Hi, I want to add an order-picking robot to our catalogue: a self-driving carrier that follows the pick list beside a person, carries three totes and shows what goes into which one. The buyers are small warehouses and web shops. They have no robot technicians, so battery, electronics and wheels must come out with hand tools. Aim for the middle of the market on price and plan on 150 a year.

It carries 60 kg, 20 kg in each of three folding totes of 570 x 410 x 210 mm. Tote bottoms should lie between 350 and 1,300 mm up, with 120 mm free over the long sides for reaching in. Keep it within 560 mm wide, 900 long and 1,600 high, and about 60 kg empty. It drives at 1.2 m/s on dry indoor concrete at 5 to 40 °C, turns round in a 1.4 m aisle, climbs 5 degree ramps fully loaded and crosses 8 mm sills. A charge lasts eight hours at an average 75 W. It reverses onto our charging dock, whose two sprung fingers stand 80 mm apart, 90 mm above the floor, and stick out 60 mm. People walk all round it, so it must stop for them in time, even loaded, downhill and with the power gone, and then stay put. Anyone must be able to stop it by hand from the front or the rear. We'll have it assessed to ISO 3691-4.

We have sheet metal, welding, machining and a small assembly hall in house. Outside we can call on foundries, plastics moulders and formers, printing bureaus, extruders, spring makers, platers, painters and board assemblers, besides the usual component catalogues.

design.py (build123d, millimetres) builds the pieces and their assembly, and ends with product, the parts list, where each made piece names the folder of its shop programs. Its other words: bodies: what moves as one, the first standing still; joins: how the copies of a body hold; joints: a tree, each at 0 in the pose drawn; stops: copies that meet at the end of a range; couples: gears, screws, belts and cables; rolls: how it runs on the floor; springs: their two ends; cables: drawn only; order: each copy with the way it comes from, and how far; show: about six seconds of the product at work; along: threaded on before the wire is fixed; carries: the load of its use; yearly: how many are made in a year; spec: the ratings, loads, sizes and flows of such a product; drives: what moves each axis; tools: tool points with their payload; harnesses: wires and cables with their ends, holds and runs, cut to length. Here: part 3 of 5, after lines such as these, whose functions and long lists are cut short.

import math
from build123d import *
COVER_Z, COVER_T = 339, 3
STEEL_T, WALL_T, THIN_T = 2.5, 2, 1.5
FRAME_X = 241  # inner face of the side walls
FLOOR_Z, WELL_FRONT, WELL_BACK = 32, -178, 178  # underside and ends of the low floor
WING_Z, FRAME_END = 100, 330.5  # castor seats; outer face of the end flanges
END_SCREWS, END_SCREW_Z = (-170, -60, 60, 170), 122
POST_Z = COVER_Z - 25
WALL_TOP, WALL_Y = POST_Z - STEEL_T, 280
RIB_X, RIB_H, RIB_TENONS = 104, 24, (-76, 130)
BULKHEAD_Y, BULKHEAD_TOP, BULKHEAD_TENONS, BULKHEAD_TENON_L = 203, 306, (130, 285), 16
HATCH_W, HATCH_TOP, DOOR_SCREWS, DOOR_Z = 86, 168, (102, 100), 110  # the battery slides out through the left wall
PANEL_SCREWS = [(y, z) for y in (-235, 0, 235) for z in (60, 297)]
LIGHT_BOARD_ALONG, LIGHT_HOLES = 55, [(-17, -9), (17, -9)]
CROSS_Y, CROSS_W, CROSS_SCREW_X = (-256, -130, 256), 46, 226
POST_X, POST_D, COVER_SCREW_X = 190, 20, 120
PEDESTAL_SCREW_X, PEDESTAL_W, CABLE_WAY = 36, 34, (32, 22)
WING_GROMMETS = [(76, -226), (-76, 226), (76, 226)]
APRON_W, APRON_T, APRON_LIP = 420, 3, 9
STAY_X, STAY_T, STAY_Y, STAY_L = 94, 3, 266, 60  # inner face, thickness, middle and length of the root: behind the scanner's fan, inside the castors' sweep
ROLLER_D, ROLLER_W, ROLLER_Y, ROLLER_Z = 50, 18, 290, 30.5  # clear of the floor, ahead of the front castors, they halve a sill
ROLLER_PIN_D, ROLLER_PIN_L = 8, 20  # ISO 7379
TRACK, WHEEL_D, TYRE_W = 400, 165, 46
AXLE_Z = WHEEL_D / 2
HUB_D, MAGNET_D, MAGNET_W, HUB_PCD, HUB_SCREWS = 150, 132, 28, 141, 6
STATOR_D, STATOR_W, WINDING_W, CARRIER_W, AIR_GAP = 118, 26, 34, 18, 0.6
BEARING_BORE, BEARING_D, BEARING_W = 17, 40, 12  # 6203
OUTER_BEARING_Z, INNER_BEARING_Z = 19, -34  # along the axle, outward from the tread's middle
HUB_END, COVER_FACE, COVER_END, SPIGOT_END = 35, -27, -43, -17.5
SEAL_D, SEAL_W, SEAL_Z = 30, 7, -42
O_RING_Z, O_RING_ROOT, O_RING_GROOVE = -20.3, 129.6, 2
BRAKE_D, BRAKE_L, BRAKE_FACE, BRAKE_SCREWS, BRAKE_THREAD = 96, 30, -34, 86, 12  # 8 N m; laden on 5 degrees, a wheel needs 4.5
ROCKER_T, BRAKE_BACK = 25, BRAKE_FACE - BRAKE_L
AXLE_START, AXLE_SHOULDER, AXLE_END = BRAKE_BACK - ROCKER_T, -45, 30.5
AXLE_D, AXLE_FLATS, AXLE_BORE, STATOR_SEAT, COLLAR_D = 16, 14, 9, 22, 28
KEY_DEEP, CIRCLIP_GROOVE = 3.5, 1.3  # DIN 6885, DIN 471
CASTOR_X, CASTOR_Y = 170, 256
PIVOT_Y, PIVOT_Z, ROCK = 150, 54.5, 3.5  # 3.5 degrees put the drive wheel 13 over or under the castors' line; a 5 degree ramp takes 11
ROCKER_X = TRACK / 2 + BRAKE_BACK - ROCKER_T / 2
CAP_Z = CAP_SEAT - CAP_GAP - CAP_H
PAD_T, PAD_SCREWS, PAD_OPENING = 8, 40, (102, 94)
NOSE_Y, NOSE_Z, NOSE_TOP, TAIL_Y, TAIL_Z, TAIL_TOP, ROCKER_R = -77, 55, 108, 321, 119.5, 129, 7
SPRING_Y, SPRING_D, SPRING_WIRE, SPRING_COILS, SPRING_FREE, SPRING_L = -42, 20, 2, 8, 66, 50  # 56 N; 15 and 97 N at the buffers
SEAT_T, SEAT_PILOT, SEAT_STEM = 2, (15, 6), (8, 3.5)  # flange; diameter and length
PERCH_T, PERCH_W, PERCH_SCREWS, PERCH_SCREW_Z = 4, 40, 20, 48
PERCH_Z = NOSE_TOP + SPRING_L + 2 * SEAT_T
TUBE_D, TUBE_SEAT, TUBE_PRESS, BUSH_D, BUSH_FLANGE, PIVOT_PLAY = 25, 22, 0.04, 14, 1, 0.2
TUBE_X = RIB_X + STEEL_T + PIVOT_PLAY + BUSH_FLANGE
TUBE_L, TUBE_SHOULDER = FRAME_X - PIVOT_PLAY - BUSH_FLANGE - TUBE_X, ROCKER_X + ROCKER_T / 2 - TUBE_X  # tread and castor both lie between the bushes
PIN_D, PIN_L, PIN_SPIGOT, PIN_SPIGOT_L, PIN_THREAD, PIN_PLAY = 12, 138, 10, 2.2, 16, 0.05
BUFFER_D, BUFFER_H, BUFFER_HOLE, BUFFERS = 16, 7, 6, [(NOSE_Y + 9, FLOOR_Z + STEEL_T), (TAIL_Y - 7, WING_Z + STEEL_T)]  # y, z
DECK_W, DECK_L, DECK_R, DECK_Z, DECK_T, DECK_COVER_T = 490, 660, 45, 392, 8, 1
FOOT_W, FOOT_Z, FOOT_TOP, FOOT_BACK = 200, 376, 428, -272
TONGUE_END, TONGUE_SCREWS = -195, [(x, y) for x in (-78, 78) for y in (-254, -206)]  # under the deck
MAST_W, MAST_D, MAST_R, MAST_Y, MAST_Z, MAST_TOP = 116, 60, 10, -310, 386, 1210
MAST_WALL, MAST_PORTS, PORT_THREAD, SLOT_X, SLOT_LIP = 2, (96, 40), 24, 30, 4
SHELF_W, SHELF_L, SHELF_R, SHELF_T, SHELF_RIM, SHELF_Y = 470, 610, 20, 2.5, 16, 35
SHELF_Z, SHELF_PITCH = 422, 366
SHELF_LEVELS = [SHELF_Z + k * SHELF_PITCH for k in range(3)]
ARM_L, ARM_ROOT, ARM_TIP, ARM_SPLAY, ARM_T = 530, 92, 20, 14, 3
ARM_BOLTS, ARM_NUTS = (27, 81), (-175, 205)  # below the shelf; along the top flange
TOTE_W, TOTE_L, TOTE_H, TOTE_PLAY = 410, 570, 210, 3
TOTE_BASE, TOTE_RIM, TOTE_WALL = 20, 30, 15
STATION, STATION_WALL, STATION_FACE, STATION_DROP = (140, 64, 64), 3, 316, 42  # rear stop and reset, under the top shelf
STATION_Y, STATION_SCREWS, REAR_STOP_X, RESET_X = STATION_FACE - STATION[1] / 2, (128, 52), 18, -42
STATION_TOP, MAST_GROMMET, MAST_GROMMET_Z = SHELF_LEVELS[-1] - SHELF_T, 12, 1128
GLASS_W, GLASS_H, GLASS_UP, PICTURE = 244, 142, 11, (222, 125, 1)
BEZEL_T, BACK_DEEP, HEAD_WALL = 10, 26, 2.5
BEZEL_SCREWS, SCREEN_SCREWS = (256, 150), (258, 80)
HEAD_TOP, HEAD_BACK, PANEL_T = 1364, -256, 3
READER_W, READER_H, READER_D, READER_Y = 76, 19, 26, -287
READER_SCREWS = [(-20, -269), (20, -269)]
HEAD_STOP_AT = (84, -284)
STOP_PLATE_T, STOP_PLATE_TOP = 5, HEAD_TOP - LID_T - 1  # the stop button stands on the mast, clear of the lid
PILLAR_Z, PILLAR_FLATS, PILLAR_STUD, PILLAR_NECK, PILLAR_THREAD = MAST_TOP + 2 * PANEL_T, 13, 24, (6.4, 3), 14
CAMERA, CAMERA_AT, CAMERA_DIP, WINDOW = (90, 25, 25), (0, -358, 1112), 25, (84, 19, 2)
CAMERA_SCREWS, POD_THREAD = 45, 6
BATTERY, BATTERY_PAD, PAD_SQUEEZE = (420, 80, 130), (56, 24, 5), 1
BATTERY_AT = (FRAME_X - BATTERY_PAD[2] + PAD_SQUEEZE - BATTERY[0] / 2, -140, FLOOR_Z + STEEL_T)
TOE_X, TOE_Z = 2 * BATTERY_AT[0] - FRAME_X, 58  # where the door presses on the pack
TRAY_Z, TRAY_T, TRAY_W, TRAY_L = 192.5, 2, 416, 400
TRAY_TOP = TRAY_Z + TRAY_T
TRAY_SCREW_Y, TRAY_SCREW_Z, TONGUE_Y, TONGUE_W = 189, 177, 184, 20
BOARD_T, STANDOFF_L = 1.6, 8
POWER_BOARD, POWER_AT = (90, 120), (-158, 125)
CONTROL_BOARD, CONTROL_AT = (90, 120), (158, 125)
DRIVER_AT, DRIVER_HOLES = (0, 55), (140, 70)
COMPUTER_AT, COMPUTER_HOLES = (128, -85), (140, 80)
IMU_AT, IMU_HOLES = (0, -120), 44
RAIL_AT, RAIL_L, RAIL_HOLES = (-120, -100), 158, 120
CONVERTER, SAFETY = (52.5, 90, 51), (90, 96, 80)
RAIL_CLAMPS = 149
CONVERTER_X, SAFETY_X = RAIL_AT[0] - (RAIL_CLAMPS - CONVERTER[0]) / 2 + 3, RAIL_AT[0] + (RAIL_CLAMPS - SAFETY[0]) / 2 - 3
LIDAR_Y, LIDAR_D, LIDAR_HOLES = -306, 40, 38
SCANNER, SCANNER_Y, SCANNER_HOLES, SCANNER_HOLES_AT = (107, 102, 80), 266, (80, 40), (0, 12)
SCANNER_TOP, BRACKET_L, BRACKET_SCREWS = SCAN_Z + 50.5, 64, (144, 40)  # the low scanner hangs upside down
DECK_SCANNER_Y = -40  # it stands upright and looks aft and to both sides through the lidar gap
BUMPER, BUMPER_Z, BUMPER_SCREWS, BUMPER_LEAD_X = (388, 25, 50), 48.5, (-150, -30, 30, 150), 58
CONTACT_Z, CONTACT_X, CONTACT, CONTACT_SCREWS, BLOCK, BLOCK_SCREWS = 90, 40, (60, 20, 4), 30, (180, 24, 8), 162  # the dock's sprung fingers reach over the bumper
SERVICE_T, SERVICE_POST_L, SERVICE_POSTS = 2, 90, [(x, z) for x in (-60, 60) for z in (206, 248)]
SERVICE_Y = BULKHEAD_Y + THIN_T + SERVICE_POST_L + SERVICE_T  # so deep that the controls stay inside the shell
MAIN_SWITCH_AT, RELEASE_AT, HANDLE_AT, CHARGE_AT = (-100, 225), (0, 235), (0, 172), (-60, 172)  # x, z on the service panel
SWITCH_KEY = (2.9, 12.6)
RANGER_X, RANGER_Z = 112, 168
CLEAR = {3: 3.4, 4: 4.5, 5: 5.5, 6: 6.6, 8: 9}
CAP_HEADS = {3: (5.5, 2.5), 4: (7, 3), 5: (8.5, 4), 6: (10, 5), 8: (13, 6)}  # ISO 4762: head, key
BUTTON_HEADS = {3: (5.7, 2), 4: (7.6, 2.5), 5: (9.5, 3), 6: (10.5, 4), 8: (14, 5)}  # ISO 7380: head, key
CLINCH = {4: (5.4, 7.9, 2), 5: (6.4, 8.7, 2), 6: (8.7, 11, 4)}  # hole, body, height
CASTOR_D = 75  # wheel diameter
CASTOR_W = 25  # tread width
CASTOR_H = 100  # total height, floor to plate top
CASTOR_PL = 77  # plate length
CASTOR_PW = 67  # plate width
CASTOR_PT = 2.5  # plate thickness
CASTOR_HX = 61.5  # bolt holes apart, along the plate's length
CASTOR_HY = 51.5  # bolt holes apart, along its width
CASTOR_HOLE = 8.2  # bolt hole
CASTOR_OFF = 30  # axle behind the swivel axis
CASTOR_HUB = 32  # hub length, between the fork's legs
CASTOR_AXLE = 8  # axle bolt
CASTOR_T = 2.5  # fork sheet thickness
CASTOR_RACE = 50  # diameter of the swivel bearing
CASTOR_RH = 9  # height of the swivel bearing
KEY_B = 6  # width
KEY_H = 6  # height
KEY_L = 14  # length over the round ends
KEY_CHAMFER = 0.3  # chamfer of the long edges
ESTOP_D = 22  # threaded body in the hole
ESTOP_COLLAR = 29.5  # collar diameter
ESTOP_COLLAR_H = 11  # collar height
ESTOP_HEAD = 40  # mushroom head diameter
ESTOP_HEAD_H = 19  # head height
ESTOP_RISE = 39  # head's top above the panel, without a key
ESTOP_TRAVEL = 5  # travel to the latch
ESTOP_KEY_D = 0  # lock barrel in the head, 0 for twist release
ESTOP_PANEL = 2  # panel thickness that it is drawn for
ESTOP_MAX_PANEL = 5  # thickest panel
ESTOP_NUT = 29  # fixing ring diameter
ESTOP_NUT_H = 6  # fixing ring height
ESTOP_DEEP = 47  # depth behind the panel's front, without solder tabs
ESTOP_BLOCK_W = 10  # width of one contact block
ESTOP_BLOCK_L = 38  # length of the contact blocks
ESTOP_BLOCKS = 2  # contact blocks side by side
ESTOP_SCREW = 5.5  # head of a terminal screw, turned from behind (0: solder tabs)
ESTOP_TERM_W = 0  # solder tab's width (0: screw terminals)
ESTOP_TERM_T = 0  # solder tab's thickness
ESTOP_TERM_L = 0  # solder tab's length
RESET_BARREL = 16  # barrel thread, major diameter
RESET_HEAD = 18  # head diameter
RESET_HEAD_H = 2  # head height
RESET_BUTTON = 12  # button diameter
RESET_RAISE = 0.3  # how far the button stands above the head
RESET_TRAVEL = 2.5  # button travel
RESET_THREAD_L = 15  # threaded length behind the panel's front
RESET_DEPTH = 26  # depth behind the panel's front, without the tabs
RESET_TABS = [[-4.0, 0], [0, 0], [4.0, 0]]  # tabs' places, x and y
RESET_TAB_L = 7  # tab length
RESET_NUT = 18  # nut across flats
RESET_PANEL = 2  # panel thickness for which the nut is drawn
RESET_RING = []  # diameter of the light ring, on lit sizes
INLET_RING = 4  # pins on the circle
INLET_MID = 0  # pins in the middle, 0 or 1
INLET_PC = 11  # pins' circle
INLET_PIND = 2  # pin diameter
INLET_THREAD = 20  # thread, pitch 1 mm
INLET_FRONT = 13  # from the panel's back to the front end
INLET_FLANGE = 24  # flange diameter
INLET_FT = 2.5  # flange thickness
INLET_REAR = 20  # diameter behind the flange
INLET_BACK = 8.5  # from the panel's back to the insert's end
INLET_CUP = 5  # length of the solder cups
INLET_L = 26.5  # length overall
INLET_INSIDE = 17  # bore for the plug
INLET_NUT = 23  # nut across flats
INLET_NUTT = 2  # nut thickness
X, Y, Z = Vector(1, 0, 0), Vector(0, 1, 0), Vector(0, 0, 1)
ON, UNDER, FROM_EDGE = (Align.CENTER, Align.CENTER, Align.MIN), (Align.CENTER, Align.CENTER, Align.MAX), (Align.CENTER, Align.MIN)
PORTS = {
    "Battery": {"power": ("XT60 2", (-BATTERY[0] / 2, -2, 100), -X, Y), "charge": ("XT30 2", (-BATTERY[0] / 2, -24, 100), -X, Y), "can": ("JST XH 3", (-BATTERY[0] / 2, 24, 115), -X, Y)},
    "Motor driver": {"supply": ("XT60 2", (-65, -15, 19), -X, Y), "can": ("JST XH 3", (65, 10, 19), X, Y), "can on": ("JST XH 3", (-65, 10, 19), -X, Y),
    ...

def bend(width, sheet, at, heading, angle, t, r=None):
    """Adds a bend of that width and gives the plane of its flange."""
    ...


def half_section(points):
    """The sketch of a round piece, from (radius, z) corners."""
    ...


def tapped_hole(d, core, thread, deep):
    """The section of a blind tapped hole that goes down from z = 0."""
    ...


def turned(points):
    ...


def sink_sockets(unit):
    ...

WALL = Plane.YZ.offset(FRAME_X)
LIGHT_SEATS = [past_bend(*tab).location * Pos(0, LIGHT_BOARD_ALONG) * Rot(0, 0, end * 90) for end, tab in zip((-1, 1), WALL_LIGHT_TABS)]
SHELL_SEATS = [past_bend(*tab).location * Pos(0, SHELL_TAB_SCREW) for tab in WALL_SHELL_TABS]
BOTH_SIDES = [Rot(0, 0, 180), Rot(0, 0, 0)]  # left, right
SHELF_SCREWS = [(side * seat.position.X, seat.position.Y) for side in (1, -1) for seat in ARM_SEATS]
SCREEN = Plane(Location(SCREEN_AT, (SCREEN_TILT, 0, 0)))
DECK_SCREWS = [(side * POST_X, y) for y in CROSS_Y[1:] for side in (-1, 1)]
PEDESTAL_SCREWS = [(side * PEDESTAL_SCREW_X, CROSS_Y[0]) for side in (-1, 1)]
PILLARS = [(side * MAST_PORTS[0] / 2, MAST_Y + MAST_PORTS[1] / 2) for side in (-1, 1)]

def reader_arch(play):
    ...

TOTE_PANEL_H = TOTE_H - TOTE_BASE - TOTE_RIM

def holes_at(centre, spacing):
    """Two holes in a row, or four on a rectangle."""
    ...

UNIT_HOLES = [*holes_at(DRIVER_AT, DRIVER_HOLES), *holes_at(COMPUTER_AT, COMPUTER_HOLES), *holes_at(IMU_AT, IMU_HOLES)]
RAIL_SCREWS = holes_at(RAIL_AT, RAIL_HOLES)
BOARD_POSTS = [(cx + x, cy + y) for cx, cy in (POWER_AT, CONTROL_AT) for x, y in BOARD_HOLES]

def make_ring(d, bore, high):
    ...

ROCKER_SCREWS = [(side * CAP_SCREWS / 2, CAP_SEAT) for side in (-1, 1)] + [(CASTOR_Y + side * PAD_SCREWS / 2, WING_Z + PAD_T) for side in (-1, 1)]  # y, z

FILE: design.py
def make_spring_perch():
    """Screwed to the inside of the floor rib, it reaches over the rocker's nose; y = 0 is the spring's axis."""
    t, sheet, foot = PERCH_T, Plane.YZ.offset(RIB_X - PERCH_T), PERCH_SCREW_Z - 9
    reach = ROCKER_X - RIB_X - t
    with BuildPart() as perch:
        with BuildSketch(sheet):
            with Locations((0, foot)):
                Rectangle(PERCH_W, PERCH_Z - t - foot, align=FROM_EDGE)
            with Locations((0, PERCH_SCREW_Z)), GridLocations(PERCH_SCREWS, 0, 2, 1):
                Circle(CLEAR[5] / 2, mode=Mode.SUBTRACT)
        extrude(amount=t)
        with BuildSketch(bend(PERCH_W, sheet, (0, PERCH_Z - t), 90, 90, t)) as arm:
            Rectangle(PERCH_W, reach + ROCKER_T / 2, align=FROM_EDGE)
            fillet(arm.vertices().group_by(Axis.Y)[-1], 10)
            with Locations((0, reach)):
                Circle(SEAT_STEM[0] / 2, mode=Mode.SUBTRACT)
        extrude(amount=t)
    return perch.part


SEAT_FLANGE, STEM_PRESS = SPRING_D + 2, 0.1


def make_spring_seat():
    pilot, stem, top = SEAT_PILOT[0] / 2, (SEAT_STEM[0] + STEM_PRESS) / 2, SEAT_T + SEAT_PILOT[1]
    return turned([(0, -SEAT_STEM[1]), (stem - 0.5, -SEAT_STEM[1]), (stem, 0.5 - SEAT_STEM[1]), (stem, 0), (SEAT_FLANGE / 2, 0), (SEAT_FLANGE / 2, SEAT_T),
                   (pilot, SEAT_T), (pilot, top - 1.5), (pilot - 1.5, top), (0, top)])


def make_rocker_spring():
    return make_ring(SPRING_D, SPRING_D - 2 * SPRING_WIRE, SPRING_L)


def make_sill_roller():
    with BuildPart() as roller:
        Cylinder(ROLLER_D / 2, ROLLER_W)
        fillet(roller.edges().filter_by(GeomType.CIRCLE), 3)
        Cylinder(ROLLER_PIN_D, ROLLER_PIN_L - 0.4)
        Hole(ROLLER_PIN_D / 2 + 0.1)
    return roller.part


def make_castor_pad():
    """Reaches out from under the rocker's tail; the origin is on the castor's swivel axis."""
    inboard = CASTOR_X - ROCKER_X
    with BuildPart() as pad:
        with BuildSketch():
            with Locations((CASTOR_PW / 2, 0)):
                RectangleRounded(inboard + (CASTOR_PW + ROCKER_T) / 2, CASTOR_PL + 2, 6, align=(Align.MAX, Align.CENTER))
            with GridLocations(CASTOR_HY, CASTOR_HX, 2, 2):
                Circle(CLEAR[8] / 2, mode=Mode.SUBTRACT)
            with Locations((-inboard, 0)), GridLocations(0, PAD_SCREWS, 1, 2):
                Circle(CLEAR[8] / 2, mode=Mode.SUBTRACT)
        extrude(amount=PAD_T)
    return pad.part


def make_pivot_tube():
    bore, seat, r = BUSH_D / 2, (TUBE_SEAT + TUBE_PRESS) / 2, TUBE_D / 2  # bore H7
    return turned([(bore, 0.5), (bore + 0.5, 0), (seat - 0.5, 0), (seat, 1.5), (seat, TUBE_SHOULDER), (r, TUBE_SHOULDER), (r, TUBE_L - 0.5), (r - 0.5, TUBE_L),
                   (bore + 0.5, TUBE_L), (bore, TUBE_L - 0.5)])


def make_pivot_pin():
    """Its shoulder, at z = 0, is drawn against the floor rib; the far end lies in the side wall and is tapped for a puller."""
    r, spigot, hole = (PIN_D - PIN_PLAY) / 2, (PIN_SPIGOT - PIN_PLAY) / 2, tapped_hole(6, 5, PIN_THREAD, PIN_THREAD + 4)[1:]
    return turned([(spigot - 0.3, -PIN_SPIGOT_L), (spigot, 0.3 - PIN_SPIGOT_L), (spigot, 0), (r - 0.3, 0), (r, 0.3), (r, PIN_L - 0.5), (r - 0.5, PIN_L),
                   *[(x, PIN_L + z) for x, z in hole], *[(x, -PIN_SPIGOT_L - z) for x, z in hole[::-1]]])


def make_rocker_buffer():
    r, stem = BUFFER_D / 2, BUFFER_HOLE / 2
    return turned([(0, BUFFER_H), (r - 2, BUFFER_H), (r, BUFFER_H - 2), (r, 0), (stem, 0), (stem, -STEEL_T), (stem + 0.8, -STEEL_T), (stem - 0.5, -STEEL_T - 2), (0, -STEEL_T - 2)])


# ================================================================ Bought electrics
def make_battery():
    with BuildPart() as battery:
        Box(*BATTERY, align=ON)
        fillet(battery.edges(), 4)
        with BuildSketch(Plane.XY.offset(58)), Locations((-BATTERY[0] / 2, 0)):  # handle
            RectangleRounded(60, 72, 10)
            RectangleRounded(48, 60, 4, mode=Mode.SUBTRACT)
        extrude(amount=12)
        sink_sockets("Battery")
    return battery.part


def finned_unit(unit, size, holes):
    """A finned case on a 3 mm mounting flange."""
    with BuildPart() as case:
        Box(*size, align=ON)
        fillet(case.edges().filter_by(Axis.Z), 2)
        with BuildSketch():
            RectangleRounded(holes[0] + 10, size[1], 3)
            with GridLocations(*holes, 2, 2):
                Circle(CLEAR[4] / 2, mode=Mode.SUBTRACT)
        extrude(amount=3)
        with Locations((0, 0, size[2])), GridLocations(8, 0, 15, 1):
            Box(5, size[1], size[2] / 3, mode=Mode.SUBTRACT)
        sink_sockets(unit)
    return case.part


def make_motor_driver():
    return finned_unit("Motor driver", (130, 97, 33), DRIVER_HOLES)


def make_computer():
    return finned_unit("Computer", (130, 110, 48), COMPUTER_HOLES)


def make_inertial_unit():
    with BuildPart() as unit:
        Box(34, 34, 14, align=ON)
        Box(IMU_HOLES + 10, 34, 3, align=ON)
        with GridLocations(IMU_HOLES, 0, 2, 1):
            Hole(CLEAR[4] / 2)
        sink_sockets("Inertial unit")
    return unit.part


def make_mounting_rail():  # EN 60715, 35 x 7.5
    with BuildPart() as rail:
        Box(RAIL_L, 27, 7.5, align=ON)
        with Locations((0, 0, 6.5)):
            Box(RAIL_L, 35, 1, align=ON)
        with Locations((0, 0, 1)):
            Box(RAIL_L, 25, 7.5, align=ON, mode=Mode.SUBTRACT)
        with GridLocations(RAIL_HOLES, 0, 2, 1):
            Hole(CLEAR[4] / 2)
    return rail.part


def rail_case(wide, long, high):
    """A case whose foot hooks under the rail's lips; z = 0 is the top of the rail."""
    with Locations((0, 0, -4)):
        Box(wide, long, high + 4, align=ON)
    Box(wide, 35.2, 1.1, align=UNDER, mode=Mode.SUBTRACT)
    Box(wide, 34, 4, align=UNDER, mode=Mode.SUBTRACT)


def make_rail_end_clamp():
    with BuildPart() as clamp:
        rail_case(6, 46, 28)
    return clamp.part


def make_converter():
    with BuildPart() as converter:
        rail_case(*CONVERTER)
        sink_sockets("Converter")
    return converter.part


def make_safety_controller():
    with BuildPart() as controller:
        rail_case(*SAFETY)
        sink_sockets("Safety controller")
    return controller.part


def make_lidar():
    with BuildPart() as lidar:
        with BuildSketch():
            RectangleRounded(48, 48, 5)
        extrude(amount=25)
        Cylinder(LIDAR_D / 2, 60, align=ON)
        fillet(lidar.edges().group_by(Axis.Z)[-1], 3)
        with GridLocations(LIDAR_HOLES, LIDAR_HOLES, 2, 2):
            Cylinder(3 / 2, 9, align=ON, mode=Mode.SUBTRACT)
        Cylinder(14, 3.5, align=ON, mode=Mode.SUBTRACT)
    return lidar.part


def make_scanner():
    wide, long, high = SCANNER
    with BuildPart() as scanner:
        with BuildSketch():
            RectangleRounded(wide, long, 15)
        extrude(amount=high / 2)
        with Locations((0, 0, high / 2)):  # optics hood
            Cone(38, 43, high / 2, align=ON)
        fillet(scanner.edges().group_by(Axis.Z)[-1], 3)
        with Locations(SCANNER_HOLES_AT), GridLocations(*SCANNER_HOLES, 2, 2):
            Cylinder(5 / 2, 9, align=ON, mode=Mode.SUBTRACT)
        for _, mouth, _, _ in PORTS["Scanner"].values():  # M12 sockets
            with Locations(mouth):
                Cylinder(6, -mouth[2], align=ON)
    return scanner.part


def make_bumper():
    """A hollow rubber profile: it switches in its first 8, and gives 30 more before anything rigid on the base is reached."""
    with BuildPart() as bumper:
        Box(*BUMPER, align=ON)
        fillet(bumper.edges().group_by(Axis.Z)[-1], 10)
        with Locations(*[(x, 0) for x in BUMPER_SCREWS]):
            Cylinder(4 / 2, 8, align=ON, mode=Mode.SUBTRACT)
        sink_sockets("Bumper")
    return bumper.part


def make_touch_computer():
    with BuildPart() as screen:
        with BuildSketch(), Locations((0, GLASS_UP)):
            RectangleRounded(GLASS_W, GLASS_H, 4)
        extrude(amount=-BEZEL_T)
        with Locations((0, GLASS_UP, 0)):
            Box(GLASS_W - 12, GLASS_H - 12, 22, align=UNDER)
            Box(PICTURE[0] + 2.4, PICTURE[1] + 2.4, PICTURE[2], align=UNDER, mode=Mode.SUBTRACT)
        with BuildSketch(Plane.XY.offset(-BEZEL_T)):  # mounting ears
            RectangleRounded(SCREEN_SCREWS[0] + 10, SCREEN_SCREWS[1] + 16, 3)
            with GridLocations(*SCREEN_SCREWS, 2, 2):
                Circle(CLEAR[4] / 2, mode=Mode.SUBTRACT)
        extrude(amount=-2)
        sink_sockets("Touch computer")
    return screen.part


def make_block(wide, long, high):
    with BuildPart() as block:
        Box(wide, long, high, align=UNDER)
    return block.part


def make_code_reader():
    with BuildPart() as reader:
        extrude(reader_arch(0), READER_D / 2, both=True)
        with BuildSketch(), Locations(*[(x, y - READER_Y) for x, y in READER_SCREWS]):
            Rectangle(10, 12)
            Circle(CLEAR[3] / 2, mode=Mode.SUBTRACT)
        extrude(amount=2)
        with BuildSketch(Plane.XZ.offset(READER_D / 2)), Locations((0, 9)):
            SlotOverall(36, 9)
        extrude(amount=-1, mode=Mode.SUBTRACT)
    return reader.part


def make_depth_camera():
    with BuildPart() as camera:
        with BuildSketch():
            RectangleRounded(CAMERA[0], CAMERA[1], 10)
        extrude(amount=CAMERA[2] / 2, both=True)
        with Locations(Plane.XZ.offset(CAMERA[1] / 2)), GridLocations(CAMERA_SCREWS, 0, 2, 1):
            Cylinder(3 / 2, 7, align=UNDER, mode=Mode.SUBTRACT)
        sink_sockets("Depth camera")
    return camera.part


def make_main_switch():
    with BuildPart() as switch:
        with Locations((0, 0, -SERVICE_T)):
            Cylinder(22 / 2, 11 + SERVICE_T, align=ON)
            Box(*SWITCH_KEY, SERVICE_T - 0.5, align=(Align.CENTER, Align.MIN, Align.MIN))
            Cylinder(24, 28, align=UNDER)
            with GridLocations(24, 0, 2, 1):  # M6 studs
                Cylinder(6, 31, align=UNDER)
                Cylinder(3, 42, align=UNDER)
        Cylinder(6.1, 12, align=ON, mode=Mode.SUBTRACT)
    return switch.part


def make_main_switch_knob():
    with BuildPart() as knob:
        Cylinder(6, 12, align=ON)
        with BuildSketch(Plane.XY.offset(11.2)):
            Circle(11)
            SlotOverall(44, 10, rotation=90)
        extrude(amount=11)
    return knob.part


def make_range_sensor():
    return turned([(0, -32), (9, -32), (9, 0), (11, 0), (11, 3), (7, 3), (7, 2), (0, 2)])


# ================================================================ Standard parts
def keyed_screw(head, d, length, key, top):
    """A screw from the section of its head, with a hexagon socket from the top."""
    with BuildPart() as screw:
        revolve(half_section([(0, -length), (0.4 * d, -length), (d / 2, 0.1 * d - length), *head, (0, top)]), Axis.Z)
        with BuildSketch(Plane.XY.offset(top)):
            RegularPolygon(key / 2, 6, major_radius=False)
        extrude(amount=-0.4 * d, mode=Mode.SUBTRACT)
    return screw.part


def make_cap_screw(d, length):
    across, key = CAP_HEADS[d]
    return keyed_screw([(d / 2, 0), (across / 2, 0), (across / 2, 0.9 * d), (0.45 * across, d)], d, length, key, d)


def make_button_screw(d, length):
    across, key = BUTTON_HEADS[d]
    return keyed_screw([(d / 2, 0), (across / 2, 0), (across / 2, 0.08 * d), (0.45 * across, 0.22 * d), (0.62 * key, 0.55 * d)], d, length, key, 0.55 * d)


def make_countersunk_screw(d, length):
    return keyed_screw([(d / 2, -0.62 * d), (1.12 * d, 0)], d, length, BUTTON_HEADS[d][1], 0)


def make_shoulder_screw():  # ISO 7379; z = 0 is the shoulder's end
    r, long = ROLLER_PIN_D / 2, ROLLER_PIN_L
    return keyed_screw([(3, -2.6), (2.3, -2.6), (2.3, 0), (r, 0), (r, long), (6.5, long), (6.5, long + 5), (6, long + 5.5)], 6, 11, 4, long + 5.5)


def make_tapping_screw(d, length):
    with BuildPart() as screw:
        revolve(half_section([(0, -length), (0.1 * d, -length), (d / 2, 0.8 * d - length), (d / 2, 0), (0.95 * d, 0), (0.95 * d, 0.48 * d), (0.62 * d, 0.83 * d), (0, 0.83 * d)]), Axis.Z)
        with Locations((0, 0, 0.83 * d)), PolarLocations(0, 2, 0, 180):
            Box(d, 0.25 * d, 0.9 * d, mode=Mode.SUBTRACT)
    return screw.part


def make_nut(d, flats, high):
    with BuildPart() as nut:
        with BuildSketch():
            RegularPolygon(flats / 2, 6, major_radius=False)
        extrude(amount=high)
        Hole(d / 2)
    return nut.part


def make_clinch_nut(d):
    hole, body, high = CLINCH[d]
    return turned([(d / 2, -0.9), (hole / 2, -0.9), (hole / 2, 0), (body / 2, 0), (body / 2, high), (d / 2, high)])


def make_cover_standoff():
    with BuildPart() as standoff:
        with BuildSketch():
            RegularPolygon(7 / 2, 6, major_radius=False)
        extrude(amount=COVER_Z - POST_Z)
        Cylinder(4 / 2, 6, align=UNDER)
        with Locations((0, 0, COVER_Z - POST_Z)):
            Hole(4 / 2, 10)
    return standoff.part


def make_service_post():
    with BuildPart() as post:
        with BuildSketch():
            RegularPolygon(10 / 2, 6, major_radius=False)
        extrude(amount=SERVICE_POST_L)
        with Locations((0, 0, 0), (0, 0, SERVICE_POST_L)):
            Cylinder(5 / 2, 24, mode=Mode.SUBTRACT)
    return post.part

def make_slot_nut():
    with BuildPart() as nut:
        with BuildSketch(Plane.YZ):
            half = [(4.35, -6.4), (6.75, -4), (6.75, 0), (3.9, 0), (3.9, 1.2)]
            Polygon(*half, *[(-y, z) for y, z in half[::-1]], align=None)
        extrude(amount=11, both=True)
        Hole(6 / 2)
    return nut.part


def make_circlip():
    with BuildPart() as ring:
        with BuildSketch():
            with Locations((0, 0.5)):
                Circle(12.75)
            with Locations((0, -12)):
                RectangleRounded(11.6, 4.6, 1.5)
            Circle(STATOR_SEAT / 2 - 0.5, mode=Mode.SUBTRACT)
            with Locations((0, -12)):
                Rectangle(3.6, 8, mode=Mode.SUBTRACT)
                with GridLocations(7.6, 0, 2, 1):
                    Circle(1, mode=Mode.SUBTRACT)
        extrude(amount=1.2)
    return ring.part


def make_grommet(hole, bore, t):
    """Pushed in from above: a head on the panel, a tapered lip under it."""
    r, head = hole / 2, 0.6 * hole
    return turned([(bore / 2, 3.2), (head - 0.8, 3.2), (head, 2.4), (head, 0), (r, 0), (r, -t), (r + 1, -t), (r + 1, -t - 1.5), (r - 0.2, -t - 3.2), (bore / 2, -t - 3.2)])


def make_insert(d, length):
    return turned([(d / 2, -length), (d / 2 + 0.5, -length), (d / 2 + 0.5, 0), (d / 2, 0)])


def make_bush():
    return turned([(6, -14), (BUSH_D / 2 - 0.45, -14), (BUSH_D / 2, -13.2), (BUSH_D / 2, 0), (10, 0), (10, BUSH_FLANGE), (6.3, BUSH_FLANGE), (6, BUSH_FLANGE - 0.3)])


# ================================================================ Catalogue units
def make_castor_plate():
    with BuildPart() as plate:
        with Locations((0, 0, -CASTOR_PT / 2)):
            Box(CASTOR_PL, CASTOR_PW, CASTOR_PT)
        fillet(plate.edges().filter_by(Axis.Z), 2.5 * CASTOR_PT)
        with GridLocations(CASTOR_HX, CASTOR_HY, 2, 2):
            Hole(CASTOR_HOLE / 2)
        with Locations((0, 0, -CASTOR_PT)):  # upper ball race
            Cone(0.36 * CASTOR_RACE, 0.46 * CASTOR_RACE, 0.45 * CASTOR_RH, rotation=(180, 0, 0), align=(Align.CENTER, Align.CENTER, Align.MIN))
        floor = CASTOR_PT + CASTOR_RH + CASTOR_T
        with Locations((0, 0, -floor / 2 - 0.2)):  # king pin, riveted under the fork
            Cylinder(CASTOR_AXLE / 2 + 1, floor + 0.4 - CASTOR_PT)
        with Locations((0, 0, -floor - 0.2)):
            Cone(0.8 * CASTOR_AXLE + 1, 0.6 * CASTOR_AXLE, 0.3 * CASTOR_AXLE, rotation=(180, 0, 0), align=(Align.CENTER, Align.CENTER, Align.MIN))
        Cylinder(0.8 * CASTOR_AXLE, CASTOR_PT, mode=Mode.SUBTRACT)  # the pin's head lies sunk in the plate
    return plate.part


def make_castor_fork():
    top, axle = -CASTOR_PT - CASTOR_RH, CASTOR_D / 2 - CASTOR_H
    with BuildPart() as fork:
        with BuildSketch(Plane.YZ):  # bent sheet: a crown and two legs
            with Locations((0, top - CASTOR_H)):
                RectangleRounded(CASTOR_HUB + 2 * CASTOR_T, 2 * CASTOR_H, 2.5 * CASTOR_T)
                RectangleRounded(CASTOR_HUB, 2 * CASTOR_H - 2 * CASTOR_T, 1.5 * CASTOR_T, mode=Mode.SUBTRACT)
        extrude(amount=2 * CASTOR_D, both=True)
        with BuildSketch(Plane.XZ):  # outline from the side
            with Locations((-CASTOR_OFF, axle)):
                Circle(1.3 * CASTOR_AXLE)
            with Locations((0, top - CASTOR_RH / 2)):
                Rectangle(CASTOR_RACE, CASTOR_RH)
            make_hull()
        extrude(amount=CASTOR_D, both=True, mode=Mode.INTERSECT)
        with Locations((0, 0, top)):  # lower ball race
            Cone(CASTOR_RACE / 2, 0.46 * CASTOR_RACE, 0.5 * CASTOR_RH, align=(Align.CENTER, Align.CENTER, Align.MIN))
        with Locations((0, 0, top)):
            Cylinder(CASTOR_AXLE / 2 + 1.1, 3 * CASTOR_RH, mode=Mode.SUBTRACT)
        with Locations(Location((-CASTOR_OFF, 0, axle), (90, 0, 0))):
            Cylinder(CASTOR_AXLE / 2, CASTOR_HUB + 2 * CASTOR_T + 1.6 * CASTOR_AXLE)
        for side in (-1, 1):  # bolt head and nut
            with BuildSketch(Plane((-CASTOR_OFF, side * (CASTOR_HUB / 2 + CASTOR_T), axle), (1, 0, 0), (0, side, 0))):
                RegularPolygon(0.8 * CASTOR_AXLE, 6, major_radius=False)
            extrude(amount=0.65 * CASTOR_AXLE)
    return fork.part


def make_castor_wheel():
    with BuildPart() as wheel:
        with Locations(Location((-CASTOR_OFF, 0, CASTOR_D / 2 - CASTOR_H), (90, 0, 0))):
            Cylinder(CASTOR_D / 2, CASTOR_W)
        fillet(wheel.edges().filter_by(GeomType.CIRCLE), 0.16 * CASTOR_W)
        for side in (-1, 1):
            with Locations(Location((-CASTOR_OFF, side * CASTOR_W / 2, CASTOR_D / 2 - CASTOR_H), (90, 0, 0))):
                Cylinder(0.38 * CASTOR_D, 0.06 * CASTOR_W, mode=Mode.SUBTRACT)  # the rim lies in from the tread
                Cylinder(0.33 * CASTOR_D, 0.6 * CASTOR_W, mode=Mode.SUBTRACT)
        with Locations(Location((-CASTOR_OFF, 0, CASTOR_D / 2 - CASTOR_H), (90, 0, 0))):
            Cylinder(0.9 * CASTOR_AXLE + 2, CASTOR_HUB - 0.4)
            Cylinder(CASTOR_AXLE / 2 + 0.1, 2 * CASTOR_HUB, mode=Mode.SUBTRACT)
    return wheel.part


def make_key():
    with BuildPart() as key:
        with BuildSketch():
            SlotOverall(KEY_L, KEY_B)
        extrude(amount=KEY_H)
        chamfer(key.faces().sort_by(Axis.Z)[0].edges() + key.faces().sort_by(Axis.Z)[-1].edges(), KEY_CHAMFER)
    return key.part


def make_estop_body():
    with BuildPart() as body:
        Cylinder(ESTOP_COLLAR / 2, ESTOP_COLLAR_H, align=(Align.CENTER, Align.CENTER, Align.MIN))
        fillet(body.edges().group_by(Axis.Z)[-1], 1.2)
        Cylinder(ESTOP_D / 2, ESTOP_MAX_PANEL + ESTOP_NUT_H + 2, rotation=(180, 0, 0), align=(Align.CENTER, Align.CENTER, Align.MIN))
        with Locations((0, 0, ESTOP_COLLAR_H)):
            Cylinder(0.41 * ESTOP_D + 0.15, 2 * ESTOP_TRAVEL + 2, mode=Mode.SUBTRACT)  # the head's stem slides here
    return body.part


def make_estop_head():
    with BuildPart() as head:
        with Locations((0, 0, ESTOP_RISE - ESTOP_HEAD_H / 2)):
            Cylinder(ESTOP_HEAD / 2, ESTOP_HEAD_H)
        fillet(head.edges().group_by(Axis.Z)[-1], 0.5 * ESTOP_HEAD_H)
        fillet(head.edges().group_by(Axis.Z)[0], 1.5)
        with Locations((0, 0, ESTOP_COLLAR_H - 0.8)):
            Cylinder(0.41 * ESTOP_D, ESTOP_RISE - ESTOP_COLLAR_H - 2, align=(Align.CENTER, Align.CENTER, Align.MIN))
        if ESTOP_KEY_D:
            with Locations((0, 0, ESTOP_RISE - 1)):
                Cylinder(ESTOP_KEY_D / 2, 5, align=(Align.CENTER, Align.CENTER, Align.MIN))
            with Locations((0, 0, ESTOP_RISE + 4)):
                Box(2, 0.55 * ESTOP_KEY_D, 6, mode=Mode.SUBTRACT)  # keyway
        else:
            with BuildSketch(Plane.XY.offset(ESTOP_RISE)):  # arrows that show the way to turn
                for a in (0, 120, 240):
                    SlotArc(CenterArc((0, 0), 0.19 * ESTOP_HEAD, a, 60), 0.035 * ESTOP_HEAD)
                    with Locations(Location((0.19 * ESTOP_HEAD * math.cos(math.radians(a)), 0.19 * ESTOP_HEAD * math.sin(math.radians(a)), 0), (0, 0, a + 30))):
                        RegularPolygon(0.07 * ESTOP_HEAD, 3)
            extrude(amount=-0.7, mode=Mode.SUBTRACT)
    return head.part


def make_estop_nut():
    with BuildPart() as nut:
        with Locations((0, 0, -ESTOP_PANEL - ESTOP_NUT_H / 2)):
            Cylinder(ESTOP_NUT / 2, ESTOP_NUT_H)
            with PolarLocations(ESTOP_NUT / 2, 12):
                Cylinder(0.05 * ESTOP_NUT, ESTOP_NUT_H, mode=Mode.SUBTRACT)
            Cylinder(ESTOP_D / 2, ESTOP_NUT_H, mode=Mode.SUBTRACT)
    return nut.part


def make_estop_contacts():
    top = -ESTOP_MAX_PANEL - ESTOP_NUT_H - 2
    with BuildPart() as contacts:
        with Locations((0, 0, top - 3)):
            Box(ESTOP_COLLAR, ESTOP_COLLAR, 6)  # coupling on the body's end
        fillet(contacts.edges().filter_by(Axis.Z), 2)
        with Locations((0, 0, (top - 6 - ESTOP_DEEP) / 2)):
            with GridLocations(ESTOP_BLOCK_W, 0, ESTOP_BLOCKS, 1):
                Box(ESTOP_BLOCK_W - 0.3, ESTOP_BLOCK_L, ESTOP_DEEP + top - 6)
        if ESTOP_SCREW:
            with GridLocations(ESTOP_BLOCK_W, ESTOP_BLOCK_L, ESTOP_BLOCKS, 2):
                with Locations((0, 0, 8 - ESTOP_DEEP)):
                    Box(4.5, 12, 4.5, mode=Mode.SUBTRACT)  # the wire goes in at the block's end
            with GridLocations(ESTOP_BLOCK_W, ESTOP_BLOCK_L - 10, ESTOP_BLOCKS, 2):
                with Locations((0, 0, -ESTOP_DEEP)):
                    Cylinder(ESTOP_SCREW / 2 + 0.5, 6, mode=Mode.SUBTRACT)
                with Locations((0, 0, 2.2 - ESTOP_DEEP)):
                    Cylinder(ESTOP_SCREW / 2, 2.4)  # terminal screw, sunk
                with Locations((0, 0, 1 - ESTOP_DEEP)):
                    Box(ESTOP_SCREW, 1, 1.6, mode=Mode.SUBTRACT)
        else:
            with Locations((0, 0, -ESTOP_DEEP - ESTOP_TERM_L / 2)):
                with GridLocations(ESTOP_BLOCK_W, ESTOP_BLOCK_L - 1.6 * ESTOP_TERM_W, ESTOP_BLOCKS, 2):
                    Box(ESTOP_TERM_W, ESTOP_TERM_T, ESTOP_TERM_L)
    return contacts.part


def make_reset_body():
    with BuildPart() as body:
        with Locations((0, 0, RESET_HEAD_H / 2)):
            Cylinder(RESET_HEAD / 2, RESET_HEAD_H)
        chamfer(body.edges().sort_by(Axis.Z)[-1], 0.8)
        with Locations((0, 0, -RESET_THREAD_L / 2)):
            Cylinder(RESET_BARREL / 2, RESET_THREAD_L)
        with Locations((0, 0, -RESET_DEPTH / 2)):
            Cylinder(RESET_BARREL / 2 - 1, RESET_DEPTH)  # plastic switch block
        with Locations(*[(x, y, -RESET_DEPTH - RESET_TAB_L / 2) for x, y in RESET_TABS]):
            Box(0.5, 2.2 if RESET_BARREL < 14 else 2.8, RESET_TAB_L)
        with Locations(*[Location((x, y, -RESET_DEPTH - RESET_TAB_L + 2), (0, 90, 0)) for x, y in RESET_TABS]):
            Cylinder(0.6, 1, mode=Mode.SUBTRACT)
        for ring in RESET_RING:  # light ring round the button
            with Locations((0, 0, RESET_HEAD_H)):
                Cylinder(ring / 2, 0.5, mode=Mode.SUBTRACT)
        with Locations((0, 0, RESET_HEAD_H - 2.6 - RESET_TRAVEL)):
            Cylinder(RESET_BUTTON / 2 + 0.1, 9, align=(Align.CENTER, Align.CENTER, Align.MIN), mode=Mode.SUBTRACT)
    return body.part


def make_reset_button():
    with BuildPart() as button:
        with Locations((0, 0, RESET_HEAD_H - 2.5)):
            Cylinder(RESET_BUTTON / 2, 2.5 + RESET_RAISE, align=(Align.CENTER, Align.CENTER, Align.MIN))
        fillet(button.edges().sort_by(Axis.Z)[-1], 0.25)
    return button.part


def make_reset_nut():
    with BuildPart() as nut:
        with BuildSketch(Plane.XY.offset(-RESET_PANEL)):
            RegularPolygon(RESET_NUT / 2, 6, major_radius=False)
            Circle(RESET_BARREL / 2 + 0.04, mode=Mode.SUBTRACT)
        extrude(amount=-3)
    return nut.part


def make_inlet_shell():
    with BuildPart() as shell:
        with BuildSketch(Plane.XY.offset(-INLET_BACK)):
            Circle(INLET_REAR / 2)
        extrude(amount=INLET_BACK)
        with BuildSketch(Plane.XY.offset(-INLET_FT)):
            Circle(INLET_FLANGE / 2)
        extrude(amount=INLET_FT)
        with BuildSketch():
            Circle(INLET_THREAD / 2)
        extrude(amount=INLET_FRONT)
        chamfer(shell.faces().sort_by(Axis.Z)[-1].edges(), 0.4)
        Cylinder(INLET_INSIDE / 2, 3 * INLET_L, mode=Mode.SUBTRACT)
        with Locations((0, INLET_INSIDE / 2, 0)):  # the slot for the plug's key
            Box(2.2, 1.2, INLET_FRONT + 1, align=(Align.CENTER, Align.CENTER, Align.MIN), mode=Mode.SUBTRACT)
    return shell.part


def make_inlet_insert():
    with BuildPart() as insert:
        with Locations((0, 0, -INLET_BACK)):
            Cylinder(INLET_INSIDE / 2 - 0.03, INLET_BACK + 1, align=(Align.CENTER, Align.CENTER, Align.MIN))
        with PolarLocations(INLET_PC / 2, INLET_RING, start_angle=90 + 180 / INLET_RING):
            Cylinder(INLET_PIND / 2 + 0.03, 3 * INLET_L, mode=Mode.SUBTRACT)
        if INLET_MID:
            Cylinder(INLET_PIND / 2 + 0.03, 3 * INLET_L, mode=Mode.SUBTRACT)
    return insert.part


def make_inlet_pins():
    with BuildPart() as pins:
        with BuildSketch(Plane.XY.offset(-INLET_BACK - INLET_CUP)) as ends:
            with PolarLocations(INLET_PC / 2, INLET_RING, start_angle=90 + 180 / INLET_RING):
                Circle(INLET_PIND / 2)
            if INLET_MID:
                Circle(INLET_PIND / 2)
        extrude(amount=INLET_L - 2)
        chamfer(pins.faces().group_by(Axis.Z)[-1].edges(), 0.2 * INLET_PIND)
        with BuildSketch(Plane.XY.offset(-INLET_BACK - INLET_CUP)):  # hollow ends for the solder
            with PolarLocations(INLET_PC / 2, INLET_RING, start_angle=90 + 180 / INLET_RING):
                Circle(0.32 * INLET_PIND)
            if INLET_MID:
                Circle(0.32 * INLET_PIND)
        extrude(amount=INLET_CUP - 0.5, mode=Mode.SUBTRACT)
    return pins.part


def make_inlet_nut():
    with BuildPart() as nut:
        with BuildSketch(Plane.XY.offset(2)):
            RegularPolygon(INLET_NUT / 2, 6, major_radius=False)
            Circle(INLET_THREAD / 2 + 0.04, mode=Mode.SUBTRACT)
        extrude(amount=INLET_NUTT)
    return nut.part


def make_inlet_plug():  # body and coupling ring drawn as one, without the linked contacts
    r = INLET_THREAD / 2
    return turned([(r, 5), (r + 2, 5), (r + 2, 17), (r - 1, 17), (r - 1, 28), (r - 3, 30), (0, 30), (0, INLET_FRONT), (r, INLET_FRONT)])


# ================================================================ Where the copies stand
def facing(at, out, across=X):
    return Plane(at, across, out).location


def level(z, spots, flip=Rot(0, 0, 0)):
    return [Pos(x, y, z) * flip for x, y in spots]


def on_each(seats, *places):
    return [seat * place for seat in seats for place in places]


def outward(x, y, z):
    """A left and a right seat, each with its z pointing away from the middle."""
    return [facing((side * x, y, z), side * X, Y) for side in (-1, 1)]


DOWN = Rot(180, 0, 0)
WHEELS = on_each(BOTH_SIDES, facing((TRACK / 2, 0, AXLE_Z), X, Y))
ROCKERS = level(0, holes_at((0, 0), 2 * ROCKER_X))
TUBES = outward(TUBE_X, PIVOT_Y, PIVOT_Z)
PERCHES = on_each([Pos(0, SPRING_Y)], *BOTH_SIDES)
PERCH_SEATS = on_each(PERCHES, *[facing((RIB_X, y, z), X, Y) for y, z in holes_at((0, PERCH_SCREW_Z), PERCH_SCREWS)])
ROLLER_SEATS = on_each(outward(STAY_X, -ROLLER_Y, ROLLER_Z), DOWN)
LOW_SCANNER, DECK_SCANNER = Pos(0, -SCANNER_Y, SCANNER_TOP) * Rot(0, 0, 180), Pos(0, DECK_SCANNER_Y, WALL_TOP)
BRACKETS = [LOW_SCANNER * Pos(*SCANNER_HOLES_AT)]
PLATE_BOLTS = holes_at((0, CROSS_Y[1]), 2 * PEDESTAL_SCREW_X)
DOOR_SEATS = [facing((-FRAME_X, *at), X, Y) for at in holes_at((BATTERY_AT[1], DOOR_Z), DOOR_SCREWS)]
TRAY_SEATS = [facing((TRAY_W / 2 + TRAY_T, end * TRAY_SCREW_Y, TRAY_SCREW_Z), X, Y) for end in (-1, 1)]
CASTORS = level(WING_Z, holes_at((0, 0), (2 * CASTOR_X, 2 * CASTOR_Y)), Rot(0, 0, -90))
LIGHTS = on_each(BOTH_SIDES, *LIGHT_SEATS)  # rear left, front left, front right, rear right
PANEL_SEATS = on_each(BOTH_SIDES, *[WALL.location * Pos(*at) for at in PANEL_SCREWS], *SHELL_SEATS)
RIGHT_ARM_BOLTS = [(SLOT_X, z - SHELF_T - down) for z in SHELF_LEVELS[1:] for down in ARM_BOLTS]
ARM_BOLT_SEATS = [facing((side * x, MAST_Y + MAST_D / 2, z), Y, Z) for x, z in RIGHT_ARM_BOLTS for side in (-1, 1)]
TOTES = [Pos(0, SHELF_Y, z) for z in SHELF_LEVELS]
TOTE_ENDS = on_each(TOTES, *[side * facing((0, 1 - TOTE_L / 2, TOTE_BASE + TOTE_PANEL_H / 2), -Y) for side in BOTH_SIDES])
on_service_panel = lambda x, z: facing((x, SERVICE_Y, z), Y, -X)
on_rear_apron = lambda x, z: facing((x, FRAME_END + APRON_T, z), Y, -X)
on_station = lambda x: facing((x, STATION_FACE, STATION_TOP - STATION_DROP), Y, Z)
POST_SEATS = [on_service_panel(*at) for at in SERVICE_POSTS]
STOP_BUTTONS = [Pos(*HEAD_STOP_AT, STOP_PLATE_TOP) * Rot(0, 0, 90), on_station(REAR_STOP_X)]
RANGERS = [on_service_panel(side * RANGER_X, RANGER_Z) for side in (-1, 1)]
CONTACTS = [on_rear_apron(side * CONTACT_X, CONTACT_Z) for side in (-1, 1)]
CONTACT_STUDS = on_each(CONTACTS, *level(0, holes_at((0, 0), CONTACT_SCREWS)))
CROSS_SCREWS = [(side * CROSS_SCREW_X, y) for side in (-1, 1) for y in CROSS_Y]
COVER_SCREWS = [(side * COVER_SCREW_X, y) for y in CROSS_Y for side in (-1, 1)]
MAST_SCREWS = holes_at((0, MAST_Y), MAST_PORTS)
RAIL_TOP = TRAY_TOP + 7.5
BEHIND_BEZEL = [SCREEN.location * Pos(0, 0, -BEZEL_T)]

PLACES = {
    "Left side wall": BOTH_SIDES[:1],
    "Bulkhead": BOTH_SIDES,
    "Floor rib": level(FLOOR_Z + STEEL_T, holes_at((0, 0), 2 * RIB_X + STEEL_T)),
    "Perch nut": on_each(PERCH_SEATS, Pos(0, 0, STEEL_T)),
    "Bumper stay": on_each(BOTH_SIDES, *level(0, holes_at((0, 0), 2 * STAY_X + STAY_T))),
    "Sill roller": on_each(ROLLER_SEATS, Pos(0, 0, ROLLER_PIN_L / 2)),
    "Roller screw": ROLLER_SEATS,
    "Roller nut": outward(STAY_X + STAY_T, -ROLLER_Y, ROLLER_Z),
    "Hatch nut": DOOR_SEATS,
    "End nut": on_each(BOTH_SIDES, *[facing((x, FRAME_END - STEEL_T, END_SCREW_Z), -Y) for x in END_SCREWS]),
    "Wall nut": level(WALL_TOP - WALL_T, CROSS_SCREWS, DOWN),
    "Panel standoff": PANEL_SEATS,
    "Light standoff": on_each(LIGHTS, *level(0, LIGHT_HOLES)),
    **dict.fromkeys(("Castor plate", "Castor fork", "Castor wheel"), CASTORS),
    "Castor bolt": on_each(CASTORS[::2], *level(STEEL_T, holes_at((0, 0), (CASTOR_HX, CASTOR_HY)))),
    "Rear castor bolt": on_each(CASTORS[1::2], *level(PAD_T, holes_at((0, 0), (CASTOR_HX, CASTOR_HY)))),
    "Castor nut": on_each(CASTORS, *level(-CASTOR_PT, holes_at((0, 0), (CASTOR_HX, CASTOR_HY)), DOWN)),
    "Stator key": on_each(WHEELS, facing((0, STATOR_SEAT / 2 - KEY_DEEP, 0), Y, Z)),
    **dict.fromkeys(("Axle", "Stator", "Stator windings", "Stator sensor board", "Stator leads", "Magnet ring", "Hub", "Tyre", "Hub cover"), WHEELS),
    "Stator circlip": on_each(WHEELS, Pos(0, 0, -CARRIER_W / 2 - 1.2)),
    "Lead bung": on_each(WHEELS, Pos(0, 0, AXLE_START)),
    **dict.fromkeys(("Bearing inner ring", "Bearing outer ring"), on_each(WHEELS, Pos(0, 0, OUTER_BEARING_Z), Pos(0, 0, INNER_BEARING_Z))),
    "Shaft seal": on_each(WHEELS, Pos(0, 0, SEAL_Z)),
    "Hub O-ring": on_each(WHEELS, Pos(0, 0, O_RING_Z)),
    "Encoder ring": on_each(WHEELS, Pos(0, 0, INNER_BEARING_Z + BEARING_W)),
    "Hub screw": on_each(WHEELS, *[at * Pos(0, 0, COVER_FACE) * DOWN for at in PolarLocations(HUB_PCD / 2, HUB_SCREWS)]),
    **dict.fromkeys(("Brake", "Brake disc", "Brake lever"), on_each(WHEELS, Pos(0, 0, BRAKE_BACK))),
    "Brake screw": on_each(WHEELS, *level(BRAKE_FACE, holes_at((0, 0), BRAKE_SCREWS))),
    "Rocker": ROCKERS,
    "Axle cap": on_each(BOTH_SIDES, Pos(ROCKER_X, 0, CAP_Z)),
    "Axle cap screw": on_each(ROCKERS, *[Pos(0, y, CAP_Z) * DOWN for y, _ in ROCKER_SCREWS[:2]]),
    "Spring seat": on_each(ROCKERS, Pos(0, SPRING_Y, NOSE_TOP), Pos(0, SPRING_Y, PERCH_Z) * DOWN),
    "Rocker spring": on_each(ROCKERS, Pos(0, SPRING_Y, NOSE_TOP + SEAT_T)),
    "Spring perch": PERCHES,
    "Perch screw": on_each(PERCH_SEATS, Pos(0, 0, -PERCH_T) * DOWN),
    "Castor pad": [Pos(castor.position) * side for castor, side in zip(CASTORS[1::2], BOTH_SIDES)],
    "Castor pad screw": on_each(ROCKERS, *[Pos(0, y, z - PAD_T) * DOWN for y, z in ROCKER_SCREWS[2:]]),
    "Pivot tube": TUBES,
    "Pivot bush": on_each(TUBES, DOWN, Pos(0, 0, TUBE_L)),
    "Pivot pin": outward(RIB_X + STEEL_T, PIVOT_Y, PIVOT_Z),
    "Pivot washer": on_each(outward(RIB_X, PIVOT_Y, PIVOT_Z), DOWN),
    "Pivot screw": on_each(outward(RIB_X - 1.6, PIVOT_Y, PIVOT_Z), DOWN),
    "Rocker buffer": on_each(ROCKERS, *[Pos(0, *at) for at in BUFFERS]),
    "Battery": [Pos(*BATTERY_AT)],
    "Battery pad": [facing((FRAME_X, BATTERY_AT[1], TOE_Z), X, Y), facing((TOE_X, BATTERY_AT[1], TOE_Z), -X, Y)],
    "Hatch screw": on_each(DOOR_SEATS, Pos(0, 0, -WALL_T - THIN_T) * DOWN),
    "Wing grommet": level(WING_Z + STEEL_T, WING_GROMMETS),
    "Low scanner": [LOW_SCANNER * Rot(0, 180, 0)],
    "Deck scanner": [DECK_SCANNER],
    "Scanner plate": [DECK_SCANNER * Pos(0, 0, -PANEL_T)],
    "Scanner plate bolt": level(WALL_TOP - PANEL_T, PLATE_BOLTS, DOWN),
    "Scanner plate nut": level(POST_Z, PLATE_BOLTS),
    "Scanner bracket": BRACKETS,
    "Scanner screw": on_each(BRACKETS, *level(WALL_T, holes_at((0, 0), SCANNER_HOLES))) + on_each([DECK_SCANNER], *level(-PANEL_T, holes_at(SCANNER_HOLES_AT, SCANNER_HOLES), DOWN)),
    "Bracket nut": on_each(BRACKETS, *level(WING_Z - SCANNER_TOP, holes_at((0, 0), BRACKET_SCREWS), DOWN)),
    "Bracket screw": on_each(BRACKETS, *level(WING_Z + STEEL_T + WALL_T - SCANNER_TOP, holes_at((0, 0), BRACKET_SCREWS))),
    "Bumper": on_each(BOTH_SIDES, on_rear_apron(0, BUMPER_Z)),
    "Bumper screw": on_each(BOTH_SIDES, *[facing((x, FRAME_END, BUMPER_Z), -Y) for x in BUMPER_SCREWS]),
    "Rear apron": BOTH_SIDES[:1],
    "Apron screw": on_each(BOTH_SIDES, *[on_rear_apron(x, END_SCREW_Z) for x in END_SCREWS]),
    "Service post": on_each(POST_SEATS, Pos(0, 0, -SERVICE_T - SERVICE_POST_L)),
    "Service post screw": on_each(POST_SEATS, Pos(0, 0, BULKHEAD_Y - SERVICE_Y) * DOWN),
    "Service panel screw": POST_SEATS,
    "Contact block": [on_rear_apron(0, CONTACT_Z)],
    "Contact block nut": on_each([on_rear_apron(0, CONTACT_Z)], *level(-APRON_T, holes_at((0, 0), BLOCK_SCREWS), DOWN)),
    "Contact block screw": on_each([on_rear_apron(0, CONTACT_Z)], *level(BLOCK[2], holes_at((0, 0), BLOCK_SCREWS))),
    "Charge contact": on_each(CONTACTS, Pos(0, 0, BLOCK[2])),
    "Contact screw": on_each(CONTACT_STUDS, Pos(0, 0, BLOCK[2] + CONTACT[2])),
    "Contact nut": on_each(CONTACT_STUDS, DOWN),
    "Contact lock nut": on_each(CONTACT_STUDS, Pos(0, 0, -3.2) * DOWN),
    "Terminal nut": on_each(CONTACT_STUDS[1:3], Pos(0, 0, -7.4) * DOWN),
    **dict.fromkeys(("Main switch", "Main switch knob", "Main switch nut"), [on_service_panel(*MAIN_SWITCH_AT)]),
    "Stud nut": on_each([on_service_panel(*MAIN_SWITCH_AT)], *level(-34.5, holes_at((0, 0), 24), DOWN)),
    **dict.fromkeys(("Stop button body", "Stop button head", "Stop button contacts"), STOP_BUTTONS),
    "Stop button nut": [seat * Pos(0, 0, ESTOP_PANEL - t) for seat, t in zip(STOP_BUTTONS, (STOP_PLATE_T, STATION_WALL))],
    **dict.fromkeys(("Reset button body", "Reset button"), [on_station(RESET_X)]),
    "Reset button nut": [on_station(RESET_X) * Pos(0, 0, RESET_PANEL - STATION_WALL)],
    "Stop station": [Pos(0, STATION_Y, STATION_TOP)],
    "Station insert": level(STATION_TOP, holes_at((0, STATION_Y), STATION_SCREWS)),
    "Station screw": level(SHELF_LEVELS[-1], holes_at((0, STATION_Y), STATION_SCREWS)),
    **dict.fromkeys(("Brake handle body", "Brake handle"), [on_service_panel(*HANDLE_AT)]),
    "Brake handle nut": [on_service_panel(*HANDLE_AT) * Pos(0, 0, -SERVICE_T) * DOWN],
    **dict.fromkeys(("Release button body", "Release button", "Release button nut"), [on_service_panel(*RELEASE_AT)]),
    **dict.fromkeys(("Charge socket", "Charge socket insert", "Charge socket pins", "Link plug"), [on_service_panel(*CHARGE_AT) * Pos(0, 0, -SERVICE_T)]),
    "Charge socket nut": [on_service_panel(*CHARGE_AT) * Pos(0, 0, -2)],
    "Range sensor": RANGERS,
    "Range sensor nut": on_each(RANGERS, Pos(0, 0, -SERVICE_T) * DOWN),
    "Light board": on_each(LIGHTS, Pos(0, 0, STANDOFF_L)),
    "Light board screw": on_each(LIGHTS, *level(STANDOFF_L + BOARD_T, LIGHT_HOLES)),
    "Electronics tray": [Pos(0, 0, TRAY_Z)],
    "Tray nut": on_each(TRAY_SEATS, Pos(0, 0, -THIN_T) * DOWN),
    "Tray screw": on_each(TRAY_SEATS, Pos(0, 0, TRAY_T)),
    "Unit nut": level(TRAY_Z, UNIT_HOLES + RAIL_SCREWS, DOWN),
    "Unit screw": level(TRAY_TOP + 3, UNIT_HOLES),
    "Board standoff": level(TRAY_Z, BOARD_POSTS),
    "Board screw": level(TRAY_Z + STANDOFF_L + BOARD_T, BOARD_POSTS),
    "Power board": [Pos(*POWER_AT, TRAY_Z + STANDOFF_L)],
    "Control board": [Pos(*CONTROL_AT, TRAY_Z + STANDOFF_L)],
    "Motor driver": [Pos(*DRIVER_AT, TRAY_TOP)],
    "Computer": [Pos(*COMPUTER_AT, TRAY_TOP)],
    "Inertial unit": [Pos(*IMU_AT, TRAY_TOP)],
    "Mounting rail": [Pos(*RAIL_AT, TRAY_TOP)],
    "Rail screw": level(TRAY_TOP + 1, RAIL_SCREWS),
    "Converter": [Pos(CONVERTER_X, RAIL_AT[1], RAIL_TOP)],
    "Safety controller": [Pos(SAFETY_X, RAIL_AT[1], RAIL_TOP)],
    "Rail end clamp": level(RAIL_TOP, holes_at(RAIL_AT, RAIL_CLAMPS)),
    "Cross member": level(WALL_TOP, [(0, y) for y in CROSS_Y]),
    "Cover nut": level(WALL_TOP, COVER_SCREWS, DOWN),
    "Cross member screw": level(POST_Z, CROSS_SCREWS),
    "Deck post": [Pos(x, y, POST_Z) * Rot(0, 0, math.degrees(math.atan2(y - DECK_SCANNER_Y, x))) for x, y in DECK_SCREWS],
    "Post screw": level(WALL_TOP - STEEL_T, PEDESTAL_SCREWS, DOWN) + level(WALL_TOP, DECK_SCREWS, DOWN),
    "Pedestal": [Pos(0, CROSS_Y[0], POST_Z)],
    "Lidar plate": [Pos(0, 0, WALL_TOP - STEEL_T)],
    "Lidar": [Pos(0, LIDAR_Y, WALL_TOP)],
    "Lidar screw": level(WALL_TOP - STEEL_T, holes_at((0, LIDAR_Y), (LIDAR_HOLES, LIDAR_HOLES)), DOWN),
    "Cover standoff": level(POST_Z, COVER_SCREWS),
    "Top cover": [Pos(0, 0, COVER_Z)],
    "Cover screw": level(COVER_Z + COVER_T, COVER_SCREWS),
    "Deck": [Pos(0, 0, DECK_Z)],
    "Deck cover": [Pos(0, 0, DECK_Z + DECK_T)],
    "Deck screw": level(DECK_Z + DECK_T, DECK_SCREWS),
    "Foot screw": level(DECK_Z + DECK_T, TONGUE_SCREWS),
    "Pedestal screw": level(DECK_Z + DECK_T, PEDESTAL_SCREWS),
    "Mast": [Pos(0, MAST_Y, MAST_Z)],
    "Lower mast screw": level(FOOT_Z, MAST_SCREWS, DOWN),
    "Mast cap": [Pos(0, MAST_Y, MAST_TOP + PANEL_T)],
    "Upper mast screw": level(PILLAR_Z, MAST_SCREWS[::2]),
    "Stop pillar": level(PILLAR_Z, PILLARS, Rot(0, 0, 30)),
    "Stop plate": [Pos(0, 0, STOP_PLATE_TOP - STOP_PLATE_T)],
    "Stop plate screw": level(STOP_PLATE_TOP, PILLARS),
    "Mast grommet": [facing((0, MAST_Y + MAST_D / 2, MAST_GROMMET_Z), Y)],
    "Slot nut": on_each(ARM_BOLT_SEATS, Pos(0, 0, -SLOT_LIP)),
    "Arm washer": on_each(ARM_BOLT_SEATS, Pos(0, 0, ARM_T)),
    "Arm bolt": on_each(ARM_BOLT_SEATS, Pos(0, 0, ARM_T + 1.6)),
    **dict.fromkeys(("Left shelf arm", "Right shelf arm"), [Pos(0, 0, z - SHELF_T) for z in SHELF_LEVELS[1:]]),
    "Arm nut": [at for z in SHELF_LEVELS[1:] for at in level(z - SHELF_T - ARM_T, SHELF_SCREWS, DOWN)],
    "Shelf": [Pos(0, 0, z - SHELF_T) for z in SHELF_LEVELS],
    "Shelf screw": [at for z in SHELF_LEVELS[1:] for at in level(z, SHELF_SCREWS)],
    "Shelf spacer": level(DECK_Z + DECK_T, SHELF_SCREWS),
    "Spacer screw": level(SHELF_Z, SHELF_SCREWS),
